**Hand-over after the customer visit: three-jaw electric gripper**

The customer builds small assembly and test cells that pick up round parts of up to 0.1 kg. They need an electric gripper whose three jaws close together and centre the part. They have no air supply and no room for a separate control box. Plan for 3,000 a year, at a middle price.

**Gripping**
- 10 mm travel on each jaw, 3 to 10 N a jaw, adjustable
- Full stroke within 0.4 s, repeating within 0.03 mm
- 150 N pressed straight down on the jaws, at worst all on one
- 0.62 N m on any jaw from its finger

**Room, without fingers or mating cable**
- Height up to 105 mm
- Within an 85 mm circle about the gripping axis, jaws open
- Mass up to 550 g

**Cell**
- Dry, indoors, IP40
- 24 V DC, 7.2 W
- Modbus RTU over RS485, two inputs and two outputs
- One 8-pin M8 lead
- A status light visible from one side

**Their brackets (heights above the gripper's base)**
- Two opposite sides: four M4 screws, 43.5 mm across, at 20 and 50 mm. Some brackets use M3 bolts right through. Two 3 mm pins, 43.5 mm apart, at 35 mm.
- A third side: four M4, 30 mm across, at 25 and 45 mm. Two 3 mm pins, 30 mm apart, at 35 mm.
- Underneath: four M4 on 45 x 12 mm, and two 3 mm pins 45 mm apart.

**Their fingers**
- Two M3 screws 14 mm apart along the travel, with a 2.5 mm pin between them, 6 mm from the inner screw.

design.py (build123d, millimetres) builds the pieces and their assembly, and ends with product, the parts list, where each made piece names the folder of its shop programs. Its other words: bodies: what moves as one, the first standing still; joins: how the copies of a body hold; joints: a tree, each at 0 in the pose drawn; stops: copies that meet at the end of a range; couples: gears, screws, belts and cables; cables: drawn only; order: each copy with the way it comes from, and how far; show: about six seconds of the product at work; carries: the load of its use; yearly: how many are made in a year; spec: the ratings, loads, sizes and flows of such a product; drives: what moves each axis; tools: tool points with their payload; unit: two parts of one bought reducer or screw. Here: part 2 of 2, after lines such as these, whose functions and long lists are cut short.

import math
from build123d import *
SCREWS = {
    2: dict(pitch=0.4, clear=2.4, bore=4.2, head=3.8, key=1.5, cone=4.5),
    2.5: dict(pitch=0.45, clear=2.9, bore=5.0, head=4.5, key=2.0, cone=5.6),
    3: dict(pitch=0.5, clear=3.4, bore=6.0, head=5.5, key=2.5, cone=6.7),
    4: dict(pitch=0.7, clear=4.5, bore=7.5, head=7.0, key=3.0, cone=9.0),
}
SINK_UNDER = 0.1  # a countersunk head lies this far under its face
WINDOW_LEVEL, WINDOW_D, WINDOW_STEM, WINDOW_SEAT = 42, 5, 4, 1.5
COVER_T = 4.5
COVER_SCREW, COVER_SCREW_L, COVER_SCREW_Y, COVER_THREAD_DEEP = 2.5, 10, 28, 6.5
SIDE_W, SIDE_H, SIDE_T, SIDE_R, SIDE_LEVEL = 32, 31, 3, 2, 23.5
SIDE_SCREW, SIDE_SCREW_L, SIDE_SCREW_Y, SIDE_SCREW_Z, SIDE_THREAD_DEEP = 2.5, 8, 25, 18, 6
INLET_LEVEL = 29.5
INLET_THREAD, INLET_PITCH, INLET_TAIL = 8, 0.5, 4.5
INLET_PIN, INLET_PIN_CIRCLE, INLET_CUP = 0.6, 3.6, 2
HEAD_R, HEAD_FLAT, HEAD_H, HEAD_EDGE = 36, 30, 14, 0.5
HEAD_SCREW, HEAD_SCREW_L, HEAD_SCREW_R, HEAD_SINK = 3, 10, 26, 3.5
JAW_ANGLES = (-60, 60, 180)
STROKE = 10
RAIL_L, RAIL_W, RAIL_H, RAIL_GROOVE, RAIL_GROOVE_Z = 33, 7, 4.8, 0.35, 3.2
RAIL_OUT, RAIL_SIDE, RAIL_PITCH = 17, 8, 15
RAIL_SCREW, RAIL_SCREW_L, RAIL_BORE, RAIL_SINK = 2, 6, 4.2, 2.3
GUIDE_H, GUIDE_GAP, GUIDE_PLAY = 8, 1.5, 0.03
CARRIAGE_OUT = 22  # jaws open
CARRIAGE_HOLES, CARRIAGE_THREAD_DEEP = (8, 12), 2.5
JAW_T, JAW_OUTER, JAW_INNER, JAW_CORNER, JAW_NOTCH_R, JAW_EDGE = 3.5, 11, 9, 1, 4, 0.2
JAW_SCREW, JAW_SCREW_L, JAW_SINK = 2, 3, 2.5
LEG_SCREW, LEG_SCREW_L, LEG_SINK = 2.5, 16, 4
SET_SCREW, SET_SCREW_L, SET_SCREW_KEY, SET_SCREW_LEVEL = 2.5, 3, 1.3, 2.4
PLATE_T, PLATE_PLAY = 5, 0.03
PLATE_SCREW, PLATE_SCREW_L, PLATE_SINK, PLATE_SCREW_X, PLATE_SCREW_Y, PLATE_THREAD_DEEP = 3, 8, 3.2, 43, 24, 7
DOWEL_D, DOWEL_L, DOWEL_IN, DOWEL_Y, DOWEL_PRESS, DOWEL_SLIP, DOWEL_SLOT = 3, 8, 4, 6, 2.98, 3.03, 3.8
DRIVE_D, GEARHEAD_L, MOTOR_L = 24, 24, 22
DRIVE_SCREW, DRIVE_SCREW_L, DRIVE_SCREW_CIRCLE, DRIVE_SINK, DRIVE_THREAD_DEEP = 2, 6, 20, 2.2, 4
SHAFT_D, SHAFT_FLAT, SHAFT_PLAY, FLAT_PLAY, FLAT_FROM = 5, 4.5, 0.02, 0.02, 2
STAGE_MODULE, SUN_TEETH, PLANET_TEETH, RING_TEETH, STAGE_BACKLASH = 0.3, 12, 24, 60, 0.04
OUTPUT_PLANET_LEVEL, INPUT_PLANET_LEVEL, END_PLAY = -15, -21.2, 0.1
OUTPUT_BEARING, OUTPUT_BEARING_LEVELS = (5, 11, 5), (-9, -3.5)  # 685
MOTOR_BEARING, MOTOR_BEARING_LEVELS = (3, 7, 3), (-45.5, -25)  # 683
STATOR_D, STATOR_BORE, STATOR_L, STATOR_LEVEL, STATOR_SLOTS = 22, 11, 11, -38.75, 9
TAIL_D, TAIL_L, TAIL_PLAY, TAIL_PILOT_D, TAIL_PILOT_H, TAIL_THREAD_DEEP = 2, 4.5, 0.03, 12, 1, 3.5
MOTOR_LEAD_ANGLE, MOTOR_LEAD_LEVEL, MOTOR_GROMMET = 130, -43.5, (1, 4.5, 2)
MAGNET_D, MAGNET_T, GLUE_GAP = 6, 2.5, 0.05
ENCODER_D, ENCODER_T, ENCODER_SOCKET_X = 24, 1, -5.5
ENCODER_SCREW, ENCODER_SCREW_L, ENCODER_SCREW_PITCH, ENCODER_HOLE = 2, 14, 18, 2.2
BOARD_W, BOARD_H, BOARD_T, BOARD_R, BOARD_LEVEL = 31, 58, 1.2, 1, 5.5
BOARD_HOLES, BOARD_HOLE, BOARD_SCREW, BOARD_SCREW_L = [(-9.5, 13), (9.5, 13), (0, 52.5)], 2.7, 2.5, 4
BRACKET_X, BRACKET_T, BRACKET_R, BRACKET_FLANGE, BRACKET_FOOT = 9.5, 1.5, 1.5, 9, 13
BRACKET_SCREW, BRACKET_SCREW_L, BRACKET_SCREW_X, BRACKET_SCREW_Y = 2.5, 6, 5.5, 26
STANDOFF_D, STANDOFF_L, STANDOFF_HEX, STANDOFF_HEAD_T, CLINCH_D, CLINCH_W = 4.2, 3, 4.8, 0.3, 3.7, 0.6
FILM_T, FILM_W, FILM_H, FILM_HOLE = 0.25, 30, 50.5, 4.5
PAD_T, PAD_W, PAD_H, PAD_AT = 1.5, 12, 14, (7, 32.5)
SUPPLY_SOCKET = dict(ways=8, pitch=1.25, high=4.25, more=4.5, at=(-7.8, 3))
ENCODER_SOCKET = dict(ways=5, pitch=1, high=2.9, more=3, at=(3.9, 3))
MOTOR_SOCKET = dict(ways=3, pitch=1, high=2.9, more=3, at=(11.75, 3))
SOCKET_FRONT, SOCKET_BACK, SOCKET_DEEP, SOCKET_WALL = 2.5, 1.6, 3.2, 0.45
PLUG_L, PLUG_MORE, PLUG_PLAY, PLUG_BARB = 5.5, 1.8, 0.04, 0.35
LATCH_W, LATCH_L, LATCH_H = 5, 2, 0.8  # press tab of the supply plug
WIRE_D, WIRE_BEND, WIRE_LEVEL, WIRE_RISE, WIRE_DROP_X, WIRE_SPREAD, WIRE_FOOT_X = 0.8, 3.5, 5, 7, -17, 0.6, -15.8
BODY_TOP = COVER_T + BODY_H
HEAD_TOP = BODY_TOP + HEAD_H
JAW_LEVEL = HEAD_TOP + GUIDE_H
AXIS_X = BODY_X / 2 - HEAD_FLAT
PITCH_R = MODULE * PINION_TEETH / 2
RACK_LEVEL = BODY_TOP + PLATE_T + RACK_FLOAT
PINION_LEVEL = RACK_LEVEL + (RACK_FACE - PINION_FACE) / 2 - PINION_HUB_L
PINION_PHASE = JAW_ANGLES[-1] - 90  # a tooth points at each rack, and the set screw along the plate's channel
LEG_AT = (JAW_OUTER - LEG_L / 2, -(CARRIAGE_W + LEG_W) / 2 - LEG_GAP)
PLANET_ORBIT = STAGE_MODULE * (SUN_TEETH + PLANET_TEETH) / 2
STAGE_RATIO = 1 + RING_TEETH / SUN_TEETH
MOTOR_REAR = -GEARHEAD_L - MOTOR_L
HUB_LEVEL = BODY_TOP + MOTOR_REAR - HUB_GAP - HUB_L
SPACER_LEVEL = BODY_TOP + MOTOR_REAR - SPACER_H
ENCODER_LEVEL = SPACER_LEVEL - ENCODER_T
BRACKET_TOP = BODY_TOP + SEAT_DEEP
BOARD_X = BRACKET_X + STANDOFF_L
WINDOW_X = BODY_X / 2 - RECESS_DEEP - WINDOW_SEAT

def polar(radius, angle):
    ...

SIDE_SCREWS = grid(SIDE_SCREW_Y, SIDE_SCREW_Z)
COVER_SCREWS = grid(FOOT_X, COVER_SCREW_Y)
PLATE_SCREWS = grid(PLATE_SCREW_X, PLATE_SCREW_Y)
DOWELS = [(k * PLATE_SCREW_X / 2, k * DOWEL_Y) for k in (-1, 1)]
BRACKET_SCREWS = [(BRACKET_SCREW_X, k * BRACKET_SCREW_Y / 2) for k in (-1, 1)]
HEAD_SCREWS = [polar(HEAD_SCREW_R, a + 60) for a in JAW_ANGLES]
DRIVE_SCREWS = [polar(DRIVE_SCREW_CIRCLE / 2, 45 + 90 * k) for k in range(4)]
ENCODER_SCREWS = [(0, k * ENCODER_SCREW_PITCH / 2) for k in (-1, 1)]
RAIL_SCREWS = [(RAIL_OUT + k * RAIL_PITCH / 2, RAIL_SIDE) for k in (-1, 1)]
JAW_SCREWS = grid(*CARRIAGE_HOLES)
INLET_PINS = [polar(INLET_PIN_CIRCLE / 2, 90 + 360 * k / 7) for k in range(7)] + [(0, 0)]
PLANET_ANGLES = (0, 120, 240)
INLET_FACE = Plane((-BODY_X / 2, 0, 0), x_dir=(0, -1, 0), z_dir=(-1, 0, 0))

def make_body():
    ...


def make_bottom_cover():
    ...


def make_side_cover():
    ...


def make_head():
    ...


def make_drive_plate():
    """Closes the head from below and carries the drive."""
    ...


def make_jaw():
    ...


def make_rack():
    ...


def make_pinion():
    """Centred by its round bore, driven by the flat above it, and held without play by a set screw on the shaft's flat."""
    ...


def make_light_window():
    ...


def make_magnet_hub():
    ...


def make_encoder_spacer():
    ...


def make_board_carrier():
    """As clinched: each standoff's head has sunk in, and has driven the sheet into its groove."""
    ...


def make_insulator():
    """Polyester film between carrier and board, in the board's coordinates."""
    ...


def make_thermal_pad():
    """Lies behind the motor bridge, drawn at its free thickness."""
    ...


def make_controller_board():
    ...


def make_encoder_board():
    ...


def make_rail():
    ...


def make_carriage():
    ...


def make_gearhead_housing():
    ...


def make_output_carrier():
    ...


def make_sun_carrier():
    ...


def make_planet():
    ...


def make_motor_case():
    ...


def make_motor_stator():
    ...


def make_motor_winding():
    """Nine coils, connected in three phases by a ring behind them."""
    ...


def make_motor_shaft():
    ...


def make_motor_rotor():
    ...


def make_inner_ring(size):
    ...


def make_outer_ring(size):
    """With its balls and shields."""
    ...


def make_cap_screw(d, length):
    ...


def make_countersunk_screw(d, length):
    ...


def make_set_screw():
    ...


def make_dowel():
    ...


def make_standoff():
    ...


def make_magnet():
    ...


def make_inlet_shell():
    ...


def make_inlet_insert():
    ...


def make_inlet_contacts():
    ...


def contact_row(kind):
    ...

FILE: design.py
def make_socket(kind):
    """Its mouth is toward -y. A side-entry socket lies on the board at z = 0; a top-entry one stands on its back."""
    span, high = 2 * contact_row(kind)[-1], kind["high"]
    with BuildPart() as socket:
        with Locations((0, -SOCKET_FRONT, 0)):
            Box(span + kind["more"], SOCKET_FRONT + SOCKET_BACK, high, align=(Align.CENTER, Align.MIN, Align.MIN))
        with Locations((0, -SOCKET_FRONT, SOCKET_WALL)):
            Box(span + PLUG_MORE + 2 * PLUG_PLAY, SOCKET_DEEP, high - 2 * SOCKET_WALL, align=(Align.CENTER, Align.MIN, Align.MIN), mode=Mode.SUBTRACT)
        with Locations((0, 1 - SOCKET_FRONT, high)):  # window for the plug's barb, off centre as its key
            Box(kind["pitch"] * 1.5, SOCKET_DEEP / 2, SOCKET_WALL, align=(Align.MIN, Align.MIN, Align.MAX), mode=Mode.SUBTRACT)
    return socket.part


def make_plug(kind):
    """As it sits in its socket."""
    span, top, catch = 2 * contact_row(kind)[-1], kind["high"] - SOCKET_WALL - PLUG_PLAY, 1 - SOCKET_FRONT + PLUG_PLAY
    with BuildPart() as plug:
        with Locations((0, SOCKET_DEEP - SOCKET_FRONT, kind["high"] / 2)):
            Box(span + PLUG_MORE, PLUG_L, 2 * top - kind["high"], align=(Align.CENTER, Align.MAX, Align.CENTER))
        with BuildSketch(Plane.YZ.offset(2 * PLUG_PLAY)):
            Polygon((catch, top), (catch + 4 * PLUG_BARB, top), (catch, top + PLUG_BARB), align=None)
        extrude(amount=kind["pitch"] * 1.5 - 4 * PLUG_PLAY)
        if kind is SUPPLY_SOCKET:
            with Locations((0, SOCKET_DEEP - SOCKET_FRONT - PLUG_L, top)):
                Box(LATCH_W, LATCH_L, LATCH_H, align=(Align.CENTER, Align.MIN, Align.MIN))
    return plug.part


# ---------------------------------------------------------------- places in the product

DRIVE = Pos(AXIS_X, 0, BODY_TOP)
PINION = Location((AXIS_X, 0, PINION_LEVEL), (0, 0, PINION_PHASE))
TRACKS = [Location((AXIS_X, 0, 0), (0, 0, a)) for a in JAW_ANGLES]
JAWS = [track * Pos(CARRIAGE_OUT, RAIL_SIDE, JAW_LEVEL) for track in TRACKS]
PLANETS = [DRIVE * Rot(0, 0, a) * Pos(PLANET_ORBIT, 0, level) for level in (OUTPUT_PLANET_LEVEL, INPUT_PLANET_LEVEL) for a in PLANET_ANGLES]
SIDE = INLET_FACE.location * Pos(0, SIDE_LEVEL, 0)
INLET = INLET_FACE.location * Pos(0, INLET_LEVEL, SIDE_T)
BOARD = Plane((BOARD_X, 0, BOARD_LEVEL), x_dir=(0, 1, 0), z_dir=(1, 0, 0)).location
SUPPLY_PORT, ENCODER_PORT, MOTOR_PORT = (BOARD * Pos(*kind["at"], -SOCKET_BACK) * Rot(90, 0, 0) * Pos(0, 0, -kind["high"] / 2) for kind in (SUPPLY_SOCKET, ENCODER_SOCKET, MOTOR_SOCKET))
SENSOR_PORT = Plane((AXIS_X + ENCODER_SOCKET_X, 0, ENCODER_LEVEL), x_dir=(0, 1, 0), z_dir=(0, 0, -1)).location
FROM_BELOW = Rot(180, 0, 0)

if __name__ == "__main__":
    rail, carriage, jaw, rack, planet = make_rail(), make_carriage(), make_jaw(), make_rack(), make_planet()
    output_inner, output_outer = make_inner_ring(OUTPUT_BEARING), make_outer_ring(OUTPUT_BEARING)
    motor_inner, motor_outer = make_inner_ring(MOTOR_BEARING), make_outer_ring(MOTOR_BEARING)
    dowel, standoff, encoder_plug = make_dowel(), make_standoff(), make_plug(ENCODER_SOCKET)
    head_screw, plate_screw = make_cap_screw(HEAD_SCREW, HEAD_SCREW_L), make_cap_screw(PLATE_SCREW, PLATE_SCREW_L)
    rail_screw, jaw_screw = make_cap_screw(RAIL_SCREW, RAIL_SCREW_L), make_cap_screw(JAW_SCREW, JAW_SCREW_L)
    rack_screw, drive_screw = make_cap_screw(LEG_SCREW, LEG_SCREW_L), make_cap_screw(DRIVE_SCREW, DRIVE_SCREW_L)
    carrier_screw, board_screw = make_cap_screw(BRACKET_SCREW, BRACKET_SCREW_L), make_cap_screw(BOARD_SCREW, BOARD_SCREW_L)
    encoder_screw = make_cap_screw(ENCODER_SCREW, ENCODER_SCREW_L)
    cover_screw, side_screw = make_countersunk_screw(COVER_SCREW, COVER_SCREW_L), make_countersunk_screw(SIDE_SCREW, SIDE_SCREW_L)
    assembly = Compound(children=[
        Pos(0, 0, COVER_T) * make_body(),  # Body-1
        Location() * make_bottom_cover(),  # Bottom cover-1
        *[Pos(x, y, SINK_UNDER) * FROM_BELOW * cover_screw for x, y in COVER_SCREWS],  # Cover screw
        Pos(WINDOW_X, 0, WINDOW_LEVEL) * Rot(0, 90, 0) * make_light_window(),  # Light window-1
        SIDE * make_side_cover(),  # Side cover-1
        *[SIDE * Pos(x, y, SIDE_T - SINK_UNDER) * side_screw for x, y in SIDE_SCREWS],  # Side screw
        INLET * make_inlet_shell(),  # Panel plug shell-1
        INLET * make_inlet_insert(),  # Panel plug insert-1
        INLET * make_inlet_contacts(),  # Panel plug contacts-1
        DRIVE * make_drive_plate(),  # Drive plate-1
        *[Pos(x, y, BODY_TOP - DOWEL_IN) * dowel for x, y in DOWELS],  # Dowel
        *[Pos(x, y, BODY_TOP + PLATE_T - PLATE_SINK) * plate_screw for x, y in PLATE_SCREWS],  # Plate screw
        DRIVE * make_head(),  # Head-1
        *[DRIVE * Pos(x, y, HEAD_H - HEAD_SINK) * head_screw for x, y in HEAD_SCREWS],  # Head screw
        *[track * Pos(RAIL_OUT, RAIL_SIDE, HEAD_TOP) * rail for track in TRACKS],  # Rail
        *[track * Pos(x, y, HEAD_TOP + RAIL_H - RAIL_SINK) * rail_screw for track in TRACKS for x, y in RAIL_SCREWS],  # Rail screw
        *[place * Pos(0, 0, -GUIDE_H) * carriage for place in JAWS],  # Carriage
        *[place * jaw for place in JAWS],  # Jaw
        *[place * Pos(x, y, JAW_T - JAW_SINK) * jaw_screw for place in JAWS for x, y in JAW_SCREWS],  # Jaw screw
        *[track * Pos(0, -PITCH_R, RACK_LEVEL) * rack for track in TRACKS],  # Rack
        *[place * Pos(*LEG_AT, JAW_T - LEG_SINK) * rack_screw for place in JAWS],  # Rack screw
        PINION * make_pinion(),  # Pinion-1
        PINION * Pos(SHAFT_FLAT - SHAFT_D / 2 - FLAT_PLAY + SET_SCREW_L, 0, SET_SCREW_LEVEL) * Rot(0, 90, 0) * make_set_screw(),  # Pinion screw-1
        DRIVE * make_gearhead_housing(),  # Gearhead ring housing-1
        *[DRIVE * Pos(x, y, PLATE_T - DRIVE_SINK) * drive_screw for x, y in DRIVE_SCREWS],  # Gearhead screw
        DRIVE * make_output_carrier(),  # Output carrier-1
        *[DRIVE * Pos(0, 0, z) * output_inner for z in OUTPUT_BEARING_LEVELS],  # Output bearing inner ring
        *[DRIVE * Pos(0, 0, z) * output_outer for z in OUTPUT_BEARING_LEVELS],  # Output bearing outer ring
        *[place * planet for place in PLANETS],  # Planet
        DRIVE * make_sun_carrier(),  # Sun carrier-1
        DRIVE * make_motor_case(),  # Motor case-1
        DRIVE * make_motor_stator(),  # Motor stator-1
        DRIVE * make_motor_winding(),  # Motor winding-1
        DRIVE * make_motor_shaft(),  # Motor shaft-1
        DRIVE * make_motor_rotor(),  # Motor rotor-1
        *[DRIVE * Pos(0, 0, z) * motor_inner for z in MOTOR_BEARING_LEVELS],  # Motor bearing inner ring
        *[DRIVE * Pos(0, 0, z) * motor_outer for z in MOTOR_BEARING_LEVELS],  # Motor bearing outer ring
        Pos(AXIS_X, 0, HUB_LEVEL) * make_magnet_hub(),  # Magnet hub-1
        Pos(AXIS_X, 0, HUB_LEVEL) * make_magnet(),  # Encoder magnet-1
        Pos(AXIS_X, 0, SPACER_LEVEL) * make_encoder_spacer(),  # Encoder spacer-1
        Pos(AXIS_X, 0, ENCODER_LEVEL) * make_encoder_board(),  # Encoder board-1
        *[Pos(AXIS_X + x, y, ENCODER_LEVEL) * FROM_BELOW * encoder_screw for x, y in ENCODER_SCREWS],  # Encoder screw
        Pos(BRACKET_X, 0, BRACKET_TOP) * make_board_carrier(),  # Board carrier-1
        *[Pos(x, y, BRACKET_TOP - BRACKET_T) * FROM_BELOW * carrier_screw for x, y in BRACKET_SCREWS],  # Carrier screw
        *[BOARD * Pos(x, y, -STANDOFF_L) * standoff for x, y in BOARD_HOLES],  # Standoff
        BOARD * Pos(0, 0, BRACKET_T - STANDOFF_L) * make_insulator(),  # Insulator-1
        BOARD * Pos(*PAD_AT, BRACKET_T + FILM_T - STANDOFF_L) * make_thermal_pad(),  # Thermal pad-1
        BOARD * make_controller_board(),  # Controller board-1
        *[BOARD * Pos(x, y, BOARD_T) * board_screw for x, y in BOARD_HOLES],  # Board screw
        SUPPLY_PORT * make_socket(SUPPLY_SOCKET),  # Supply socket-1
        SUPPLY_PORT * make_plug(SUPPLY_SOCKET),  # Supply plug-1
        MOTOR_PORT * make_socket(MOTOR_SOCKET),  # Motor socket-1
        MOTOR_PORT * make_plug(MOTOR_SOCKET),  # Motor plug-1
        ENCODER_PORT * make_socket(ENCODER_SOCKET),  # Encoder socket-1
        SENSOR_PORT * make_socket(ENCODER_SOCKET),  # Sensor socket-1
        *[port * encoder_plug for port in (ENCODER_PORT, SENSOR_PORT)],  # Encoder plug
    ])


# ---------------------------------------------------------------- product

def copies(name, count, first=1):
    return [f"{name}-{k}" for k in range(first, first + count)]


def xyz(point):
    return [round(v, 3) for v in point]


def threads(d, places, z, deep):
    return [{"male": False, "d": d, "pitch": SCREWS[d]["pitch"], "from": [x, y, z], "to": [x, y, z + deep]} for x, y in places]


def made(folder, material, finish):
    return {"folder": folder, "material": material, "finish": finish}


def cap_screw(d, length):
    return {"bought": f"ISO4762 M{d}x{length}", "finish": "blackened steel"}


def drive_part(material, finish, grams, **more):
    return {"bought": "brushless servo motor 24 V 7.2 W, 10 mN m, with planetary gearbox 24 mm, 36:1", "material": material, "finish": finish, "grams": grams, **more}


def nylon(name, grams):
    return {"bought": name, "material": "pa66", "finish": "#e8e2d0 plastic", "grams": grams}


def wire(finish, *points):
    return {"d": WIRE_D, "finish": f"{finish} plastic", "through": [["frame", xyz(at), xyz(way)] for at, way in points]}


def plug_ends(port, kind):
    return [(port * Pos(x, SOCKET_DEEP - SOCKET_FRONT - PLUG_L, kind["high"] / 2)).position for x in contact_row(kind)]


def up_into(end):
    """The last stretch of a wire: along the bottom cover, then up into its plug. Drawing the plug slackens it."""
    return ((end.X - WIRE_RISE, end.Y, WIRE_LEVEL), (1, 0, 0)), (end, (1, 0, 0))


def down_at(x, y):
    return ((x, y, WIRE_LEVEL + WIRE_BEND), (0, 0, -1)), ((x + WIRE_BEND, y, WIRE_LEVEL), (1, 0, 0))


def supply_wires():
    """They turn down between wall and motor, the upper ones outermost in the bend."""
    cups = sorted(((INLET * Pos(x, y, -INLET_TAIL - INLET_CUP)).position for x, y in INLET_PINS), key=lambda p: (round(p.Y, 3), p.Z))
    wires = []
    for colour, cup, end in zip(("orange", "yellow", "brown", "white", "blue", "green", "black", "red"), cups, plug_ends(SUPPLY_PORT, SUPPLY_SOCKET)):
        x = WIRE_DROP_X + WIRE_SPREAD * (cup.Z - INLET_LEVEL)
        wires.append(wire(colour, (cup, (1, 0, 0)), ((x - WIRE_BEND, cup.Y, cup.Z), (1, 0, 0)), ((x, cup.Y, cup.Z - WIRE_BEND), (0, 0, -1)), *down_at(WIRE_FOOT_X, end.Y), *up_into(end)))
    return wires


def motor_wires():
    outlet, out = DRIVE * Rot(0, 0, MOTOR_LEAD_ANGLE) * Pos((DRIVE_D + MOTOR_GROMMET[0]) / 2, 0, MOTOR_LEAD_LEVEL), (*polar(1, MOTOR_LEAD_ANGLE), 0)
    wires = []
    for colour, side, end in zip(("yellow", "red", "black"), contact_row(MOTOR_SOCKET)[::-1], plug_ends(MOTOR_PORT, MOTOR_SOCKET)):
        bend = (outlet * Pos(WIRE_BEND, side, -WIRE_BEND)).position
        wires.append(wire(colour, ((outlet * Pos(0, side, 0)).position, out), (bend, (0, 0, -1)), *down_at(bend.X, end.Y), *up_into(end)))
    return wires


def encoder_wires():
    wires = []
    for colour, start, end in zip(("red", "black", "white", "green", "blue"), plug_ends(SENSOR_PORT, ENCODER_SOCKET), plug_ends(ENCODER_PORT, ENCODER_SOCKET)):
        turn = (start.Z - WIRE_LEVEL) / 2
        wires.append(wire(colour, (start, (-1, 0, 0)), ((start.X - turn, start.Y, WIRE_LEVEL + turn), (0, 0, -1)), ((start.X, start.Y, WIRE_LEVEL), (1, 0, 0)), *up_into(end)))
    return wires


BLACK, STEEL = "#1e1e20 anodised aluminium", "ground steel"
GUIDE = f"profile rail and carriage miniature 7, standard, {RAIL_L} long, 0.98 kN"  # accuracy class H, light preload, greased by its maker
PANEL_PLUG = "power inlet and signal connector M8 A, 8 pins, male, panel, front mount, 30 V, 1.5 A"
PINION_TURN = math.degrees(STROKE / PITCH_R)
TRAVEL = [xyz((*polar(1, a), 0)) for a in JAW_ANGLES]
ABOVE, BELOW, Z = [0, 0, 1], [0, 0, -1], [0, 0, 1]
GEAR_MOTOR = ["Gearhead ring housing-1", "Output carrier-1", "Sun carrier-1", *copies("Planet", 6), *copies("Output bearing inner ring", 2), *copies("Output bearing outer ring", 2),
              "Motor case-1", "Motor stator-1", "Motor winding-1", "Motor shaft-1", "Motor rotor-1", *copies("Motor bearing inner ring", 2), *copies("Motor bearing outer ring", 2)]


def put(names, way, travel, **more):
    return {"put": [names] if isinstance(names, str) else names, "from": way, "travel": travel, **more}


def plug_in(names):
    """In through the open end, then into the socket."""
    return {"put": names, "path": [[-SOCKET_DEEP - 1, 0, 0], [0, 0, -15]]}


def fit_guide(n):
    """The carriage is pushed aside to reach each of the rail's screws."""
    push = lambda by: {f"Carriage-{n}": [by * v for v in TRAVEL[n - 1]]}
    return [put([f"Rail-{n}", f"Carriage-{n}"], ABOVE, 15), put(f"Rail screw-{2 * n - 1}", ABOVE, 15, aside=push(1.5)), put(f"Rail screw-{2 * n}", ABOVE, 15, aside=push(-11.5))]


product = {
    "name": "Three-jaw electric centric gripper",
    "yearly": 3000,
    "pieces": {
        "Body": made("body", "aluminium 6063-T6", "#74859a anodised aluminium"),
        "Bottom cover": made("bottom_cover", "aluminium 6061-T6", BLACK),
        "Side cover": made("side_cover", "aluminium 6061-T6", BLACK),
        "Head": made("head", "aluminium 6061-T6", BLACK),
        "Drive plate": made("drive_plate", "aluminium 6061-T6", BLACK),
        "Jaw": made("jaw", "aluminium 7075-T6", BLACK),
        "Rack": made("rack", "case-hardening steel 16MnCr5", "blackened steel"),
        "Pinion": made("pinion", "case-hardening steel 16MnCr5", "blackened steel"),
        "Light window": made("light_window", "PC", "clear"),
        "Magnet hub": made("magnet_hub", "brass C360", "brass"),
        "Encoder spacer": made("encoder_spacer", "acetal (POM)", "white plastic"),
        "Board carrier": made("board_carrier", "aluminium 5052-H32", "aluminium"),
        "Insulator": made("insulator", "PET", "white plastic"),
        "Controller board": made("controller_board", "FR4", "green"),
        "Encoder board": made("encoder_board", "FR4", "green"),
        "Rail": {"bought": GUIDE, "material": "bearing steel", "finish": "polished steel", "grams": 7.3},
        "Carriage": {"bought": GUIDE, "material": "bearing steel", "finish": "blackened steel", "grams": 10, "threads": threads(JAW_SCREW, JAW_SCREWS, GUIDE_H, -CARRIAGE_THREAD_DEEP)},
        "Gearhead ring housing": drive_part("steel", "steel", 42, threads=threads(DRIVE_SCREW, DRIVE_SCREWS, 0, -DRIVE_THREAD_DEEP)),
        "Output carrier": drive_part("hardened steel", STEEL, 6.2),
        "Sun carrier": drive_part("hardened steel", STEEL, 3.6),
        "Planet": drive_part("hardened steel", STEEL, 1.1),
        "Output bearing inner ring": drive_part("bearing steel", STEEL, 0.6),
        "Output bearing outer ring": drive_part("bearing steel", STEEL, 1.4),
        "Motor case": drive_part("aluminium", "black paint", 10.5, threads=threads(ENCODER_SCREW, ENCODER_SCREWS, MOTOR_REAR, TAIL_THREAD_DEEP)),
        "Motor stator": drive_part("electrical steel", "steel", 13.5),
        "Motor winding": drive_part("copper", "copper", 5.5),
        "Motor shaft": drive_part("hardened steel", STEEL, 2.4),
        "Motor rotor": drive_part("neodymium", "nickel", 6),
        "Motor bearing inner ring": drive_part("bearing steel", STEEL, 0.15),
        "Motor bearing outer ring": drive_part("bearing steel", STEEL, 0.35),
        "Thermal pad": {"bought": f"self-adhesive thermal pad {PAD_W} x {PAD_H} x {PAD_T}, 3 W/mK", "material": "silicone", "finish": "#7fa6c9 rubber", "grams": 0.6},
        "Encoder magnet": {"bought": f"MAGNET {MAGNET_D}x{MAGNET_T}", "finish": "nickel"},  # magnetised across its diameter
        "Panel plug shell": {"bought": PANEL_PLUG, "material": "brass, nickel plated", "finish": "nickel", "grams": 3.5,
                             "threads": [{"male": True, "d": INLET_THREAD, "pitch": INLET_PITCH, "from": [0, 0, 0], "to": [0, 0, -INLET_TAIL]}]},  # the M8 x 1 thread of its nose, for the mating cable's nut, is left plain
        "Panel plug insert": {"bought": PANEL_PLUG, "material": "pa66", "finish": "black plastic", "grams": 0.2},
        "Panel plug contacts": {"bought": PANEL_PLUG, "material": "brass, gold plated", "finish": "gold", "grams": 0.3},
        "Supply socket": nylon("board socket JST BM08B-GHS-TBT, 8 ways, 50 V 1 A", 0.3),
        "Supply plug": nylon("crimp plug JST GHR-08V-S, 8 ways, 50 V 1 A", 0.2),
        "Motor socket": nylon("board socket JST BM03B-SRSS-TB, 3 ways, 50 V 1 A", 0.1),
        "Motor plug": nylon("crimp plug JST SHR-03V-S, 3 ways, 50 V 1 A", 0.05),
        "Encoder socket": nylon("board socket JST BM05B-SRSS-TB, 5 ways, 50 V 1 A", 0.15),
        "Sensor socket": nylon("board socket JST SM05B-SRSS-TB, 5 ways, 50 V 1 A", 0.15),
        "Encoder plug": nylon("crimp plug JST SHR-05V-S, 5 ways, 50 V 1 A", 0.1),
        "Dowel": {"bought": f"ISO2338 {DOWEL_D}x{DOWEL_L}"},
        "Standoff": {"bought": f"self-clinching standoff M{BOARD_SCREW} x {STANDOFF_L}, for a {STANDOFF_D} hole", "material": "steel", "finish": "zinc steel", "grams": 0.25,
                     "threads": threads(BOARD_SCREW, [(0, 0)], STANDOFF_L, -STANDOFF_L)},
        "Head screw": cap_screw(HEAD_SCREW, HEAD_SCREW_L),
        "Plate screw": cap_screw(PLATE_SCREW, PLATE_SCREW_L),
        "Rail screw": cap_screw(RAIL_SCREW, RAIL_SCREW_L),
        "Jaw screw": cap_screw(JAW_SCREW, JAW_SCREW_L),
        "Rack screw": cap_screw(LEG_SCREW, LEG_SCREW_L),
        "Pinion screw": {"bought": f"ISO4026 M{SET_SCREW}x{SET_SCREW_L}", "finish": "blackened steel"},
        "Gearhead screw": cap_screw(DRIVE_SCREW, DRIVE_SCREW_L),
        "Encoder screw": cap_screw(ENCODER_SCREW, ENCODER_SCREW_L),
        "Carrier screw": cap_screw(BRACKET_SCREW, BRACKET_SCREW_L),
        "Board screw": cap_screw(BOARD_SCREW, BOARD_SCREW_L),
        "Cover screw": {"bought": f"ISO10642 M{COVER_SCREW}x{COVER_SCREW_L}", "finish": "blackened steel"},
        "Side screw": {"bought": f"ISO10642 M{SIDE_SCREW}x{SIDE_SCREW_L}", "finish": "blackened steel"},
    },
    "bodies": {
        "frame": ["Body-1"],
        "pinion": ["Pinion-1", "Pinion screw-1", "Output carrier-1", *copies("Output bearing inner ring", 2)],
        **{f"jaw {n}": [f"Jaw-{n}", f"Carriage-{n}", f"Rack-{n}", f"Rack screw-{n}", *copies("Jaw screw", 4, 4 * n - 3)] for n in (1, 2, 3)},
        "sun carrier": ["Sun carrier-1"],
        "rotor": ["Motor shaft-1", "Motor rotor-1", *copies("Motor bearing inner ring", 2), "Magnet hub-1", "Encoder magnet-1"],
        **{f"planet {n}": [f"Planet-{n}"] for n in range(1, 7)},
    },
    # Every screw, and the panel plug, is set with medium thread locker, which no join names
    "joins": [
        ["Magnet hub-1", "Motor shaft-1", "glue"],
        ["Encoder magnet-1", "Magnet hub-1", "glue"],
        ["Light window-1", "Body-1", "glue"],
        ["Thermal pad-1", "Insulator-1", "glue"],  # its own adhesive; the board squeezes it by a sixth
        ["Panel plug insert-1", "Panel plug shell-1", "press"],
        ["Panel plug contacts-1", "Panel plug insert-1", "press"],
        *[[name, "Body-1", "press"] for name in copies("Dowel", 2)],
        *[["Board carrier-1", name, "stake"] for name in copies("Standoff", 3)],  # clinched: the sheet is upset into each one's groove
        *[[f"{lead} socket-1", "Controller board-1", "solder"] for lead in ("Supply", "Motor", "Encoder")],
        ["Sensor socket-1", "Encoder board-1", "solder"],
        *[[f"{lead} plug-1", f"{lead} socket-1", "snap"] for lead in ("Supply", "Motor", "Encoder")],  # a latch on the GH plug, detents on the SH plugs
        ["Encoder plug-2", "Sensor socket-1", "snap"],
    ],
    "joints": [
        {"name": "grip", "type": "hinge", "on": "frame", "moves": "pinion", "at": xyz(DRIVE.position), "axis": Z, "range": [-PINION_TURN, 0]},
        *[{"name": f"jaw {n}", "type": "slide", "on": "frame", "moves": f"jaw {n}", "at": xyz(JAWS[n - 1].position), "axis": TRAVEL[n - 1], "range": [-STROKE, 0]} for n in (1, 2, 3)],
        {"name": "sun carrier", "type": "hinge", "on": "frame", "moves": "sun carrier", "at": [AXIS_X, 0, BODY_TOP + OUTPUT_PLANET_LEVEL], "axis": Z},
        {"name": "rotor", "type": "hinge", "on": "frame", "moves": "rotor", "at": [AXIS_X, 0, BODY_TOP + STATOR_LEVEL], "axis": Z},
        *[{"name": f"planet {n}", "type": "hinge", "on": "pinion" if n <= 3 else "sun carrier", "moves": f"planet {n}", "at": xyz(PLANETS[n - 1].position), "axis": Z} for n in range(1, 7)],
    ],
    "stops": [{"joint": f"jaw {n}", "at": end, "between": [f"Jaw-{n}", "Head-1"]} for n in (1, 2, 3) for end in (-STROKE, 0)],
    "couples": [
        *[{"follows": f"jaw {n}", "drive": "grip", "ratio": math.radians(PITCH_R), "between": [f"Rack-{n}", "Pinion-1"]} for n in (1, 2, 3)],
        # In each stage the sun drives the carrier through planets that roll in the fixed ring; the pairs name no mesh
        {"follows": "sun carrier", "drive": "grip", "ratio": STAGE_RATIO, "between": ["Sun carrier-1", "Output carrier-1"], "unit": True},
        {"follows": "rotor", "drive": "sun carrier", "ratio": STAGE_RATIO, "between": ["Motor shaft-1", "Sun carrier-1"], "unit": True},
        *[{"follows": f"planet {n}", "drive": "grip" if n <= 3 else "sun carrier", "ratio": -RING_TEETH / PLANET_TEETH,
           "between": [f"Planet-{n}", "Output carrier-1" if n <= 3 else "Sun carrier-1"], "unit": True} for n in range(1, 7)],
    ],

    # Estimate: 10 mN m rated and 20 peak at the motor, 36:1 at 80%; three jaws at 10 N take 0.225 N m; a stroke takes 0.3 s
    "drives": [{"joint": "grip", "by": ["Motor stator-1", "Motor rotor-1"], "rated": 0.29, "peak": 0.58, "speed": 255, "brake": False}],
    "tools": [{"on": "Jaw-1", "at": [AXIS_X, 0, JAW_LEVEL + JAW_T], "payload_kg": 0.1}],  # the user's fingers on all three jaws carry it
    # Rails: 24 V from the cell through the panel plug and supply lead, 0.3 A rated, 0.6 A peak, fused at 1 A; 3.3 V, 0.1 A from the controller's converter.
    # Inlet: 1 ohm limits the inrush; the surge clamp holds 42 V, and all that lies behind it bears 50 V or more.
    # Motor: three phases, 0.55 A peak, from the 2.5 A bridge through the motor lead (AWG 28, 1 A contacts). There is no brake.
    # Encoder: 3.3 V, 10 mA, and three serial lines to the microcontroller through the encoder lead.
    # RS485, two inputs and two outputs (0.1 A, proof against shorts and coils) share the supply lead. The cell's stop circuit cuts the 24 V, and with it the bridge; the jaws then let go.
    "cables": [*supply_wires(), *motor_wires(), *encoder_wires()],
    "order": [
        {"put": ["Body-1"]},
        put(copies("Dowel", 2), ABOVE, 10),
        put("Light window-1", [1, 0, 0], 12),
        # The panel plug's wires pass the side cover's thread first, and are pushed into the supply plug after.
        {"group": "inlet", "steps": [{"put": ["Side cover-1"]}, put(["Panel plug shell-1", "Panel plug insert-1", "Panel plug contacts-1"], [-1, 0, 0], 12)]},
        put("@inlet", [-1, 0, 0], 12),
        put(copies("Side screw", 4), [-1, 0, 0], 12),
        {"group": "magnet", "steps": [{"put": ["Magnet hub-1"]}, put("Encoder magnet-1", BELOW, 6)]},
        {"group": "encoder", "steps": [{"put": ["Encoder board-1"]}, put("Sensor socket-1", BELOW, 6), put("Encoder plug-2", [-1, 0, 0], 8)]},
        {"group": "servo", "steps": [{"put": GEAR_MOTOR}, put("@magnet", BELOW, 10), put("Encoder spacer-1", BELOW, 14), put("@encoder", BELOW, 8), put(copies("Encoder screw", 2), BELOW, 20)]},
        {"group": "controller", "steps": [{"put": ["Controller board-1"]}, put(["Supply socket-1", "Motor socket-1", "Encoder socket-1"], [-1, 0, 0], 6)]},
        {"group": "carrier", "steps": [
            {"put": ["Board carrier-1"]},
            put(copies("Standoff", 3), [-1, 0, 0], 6),
            put("Insulator-1", [1, 0, 0], 8),
            put("Thermal pad-1", [1, 0, 0], 8)]},
        # Motor and controller are built up on the plate in the open, and go into the body as one tested unit.
        {"group": "drive", "steps": [
            {"put": ["Drive plate-1"]},
            put("@carrier", BELOW, 10),
            put(copies("Carrier screw", 2), BELOW, 12),
            put("@servo", BELOW, 70),
            put(copies("Gearhead screw", 4), ABOVE, 12),
            put("Pinion-1", ABOVE, 12),
            put("Pinion screw-1", xyz((*polar(1, PINION_PHASE), 0)), HEAD_R),  # the driver in the channel also times the pinion; the gearhead's drag keeps it so
            put("@controller", [1, 0, 0], 8),
            put(copies("Board screw", 3), [1, 0, 0], 10),
            plug_in(["Motor plug-1", "Encoder plug-1"])]},
        put("@drive", ABOVE, 70),
        put(copies("Plate screw", 4), ABOVE, 15),
        plug_in(["Supply plug-1"]),
        {"group": "head", "steps": [
            {"put": ["Head-1"]},
            *fit_guide(1), *fit_guide(2), *fit_guide(3),
            put(copies("Jaw", 3), ABOVE, 20),  # each is held with its lip against its carriage while it is screwed down
            put(copies("Jaw screw", 12), ABOVE, 10),
            put(copies("Rack", 3), BELOW, 15),
            put(copies("Rack screw", 3), ABOVE, 25)]},  # snug only
        # A 26 mm plug gauge between the jaws holds all three on their open stops, so that no rack can enter a tooth off.
        # The nest centres the head before the teeth meet; their pointed ends then turn the pinion the last 0.45 mm either way.
        put("@head", ABOVE, 20),
        put(copies("Head screw", 3), ABOVE, 28),
        # With the gauge still in, the motor draws the racks lightly along their vees until all three bear alike; the rack screws are then tightened from above.
        put("Bottom cover-1", BELOW, 10),
        put(copies("Cover screw", 4), BELOW, 15),
    ],
    "show": [
        {"move": {"grip": -PINION_TURN}, "seconds": 1.2},  # close fully
        {"move": {"grip": 0}, "seconds": 1.2},  # open
        {"move": {"grip": -PINION_TURN / 2}, "seconds": 0.8},  # run up to a part
        {"move": {"grip": -PINION_TURN * 0.7}, "seconds": 1.2},  # grip it gently
        {"light": True, "seconds": 0.8},
        {"move": {"grip": 0}, "seconds": 0.8},  # release
    ],
    "carries": [{"on": copies("Jaw", 3), "newtons": 150}],
    "spec": {"size": [None, None, 94], "grams": 430, "volts": 24, "watts": 7.2, "ip": 40,
             "work": [{"drive": "grip", "by": "motor", "out": "jaw 1", "travel": STROKE, "newtons": 30, "rated": 290}]},  # 10 N at each of the three jaws, summed on one
}
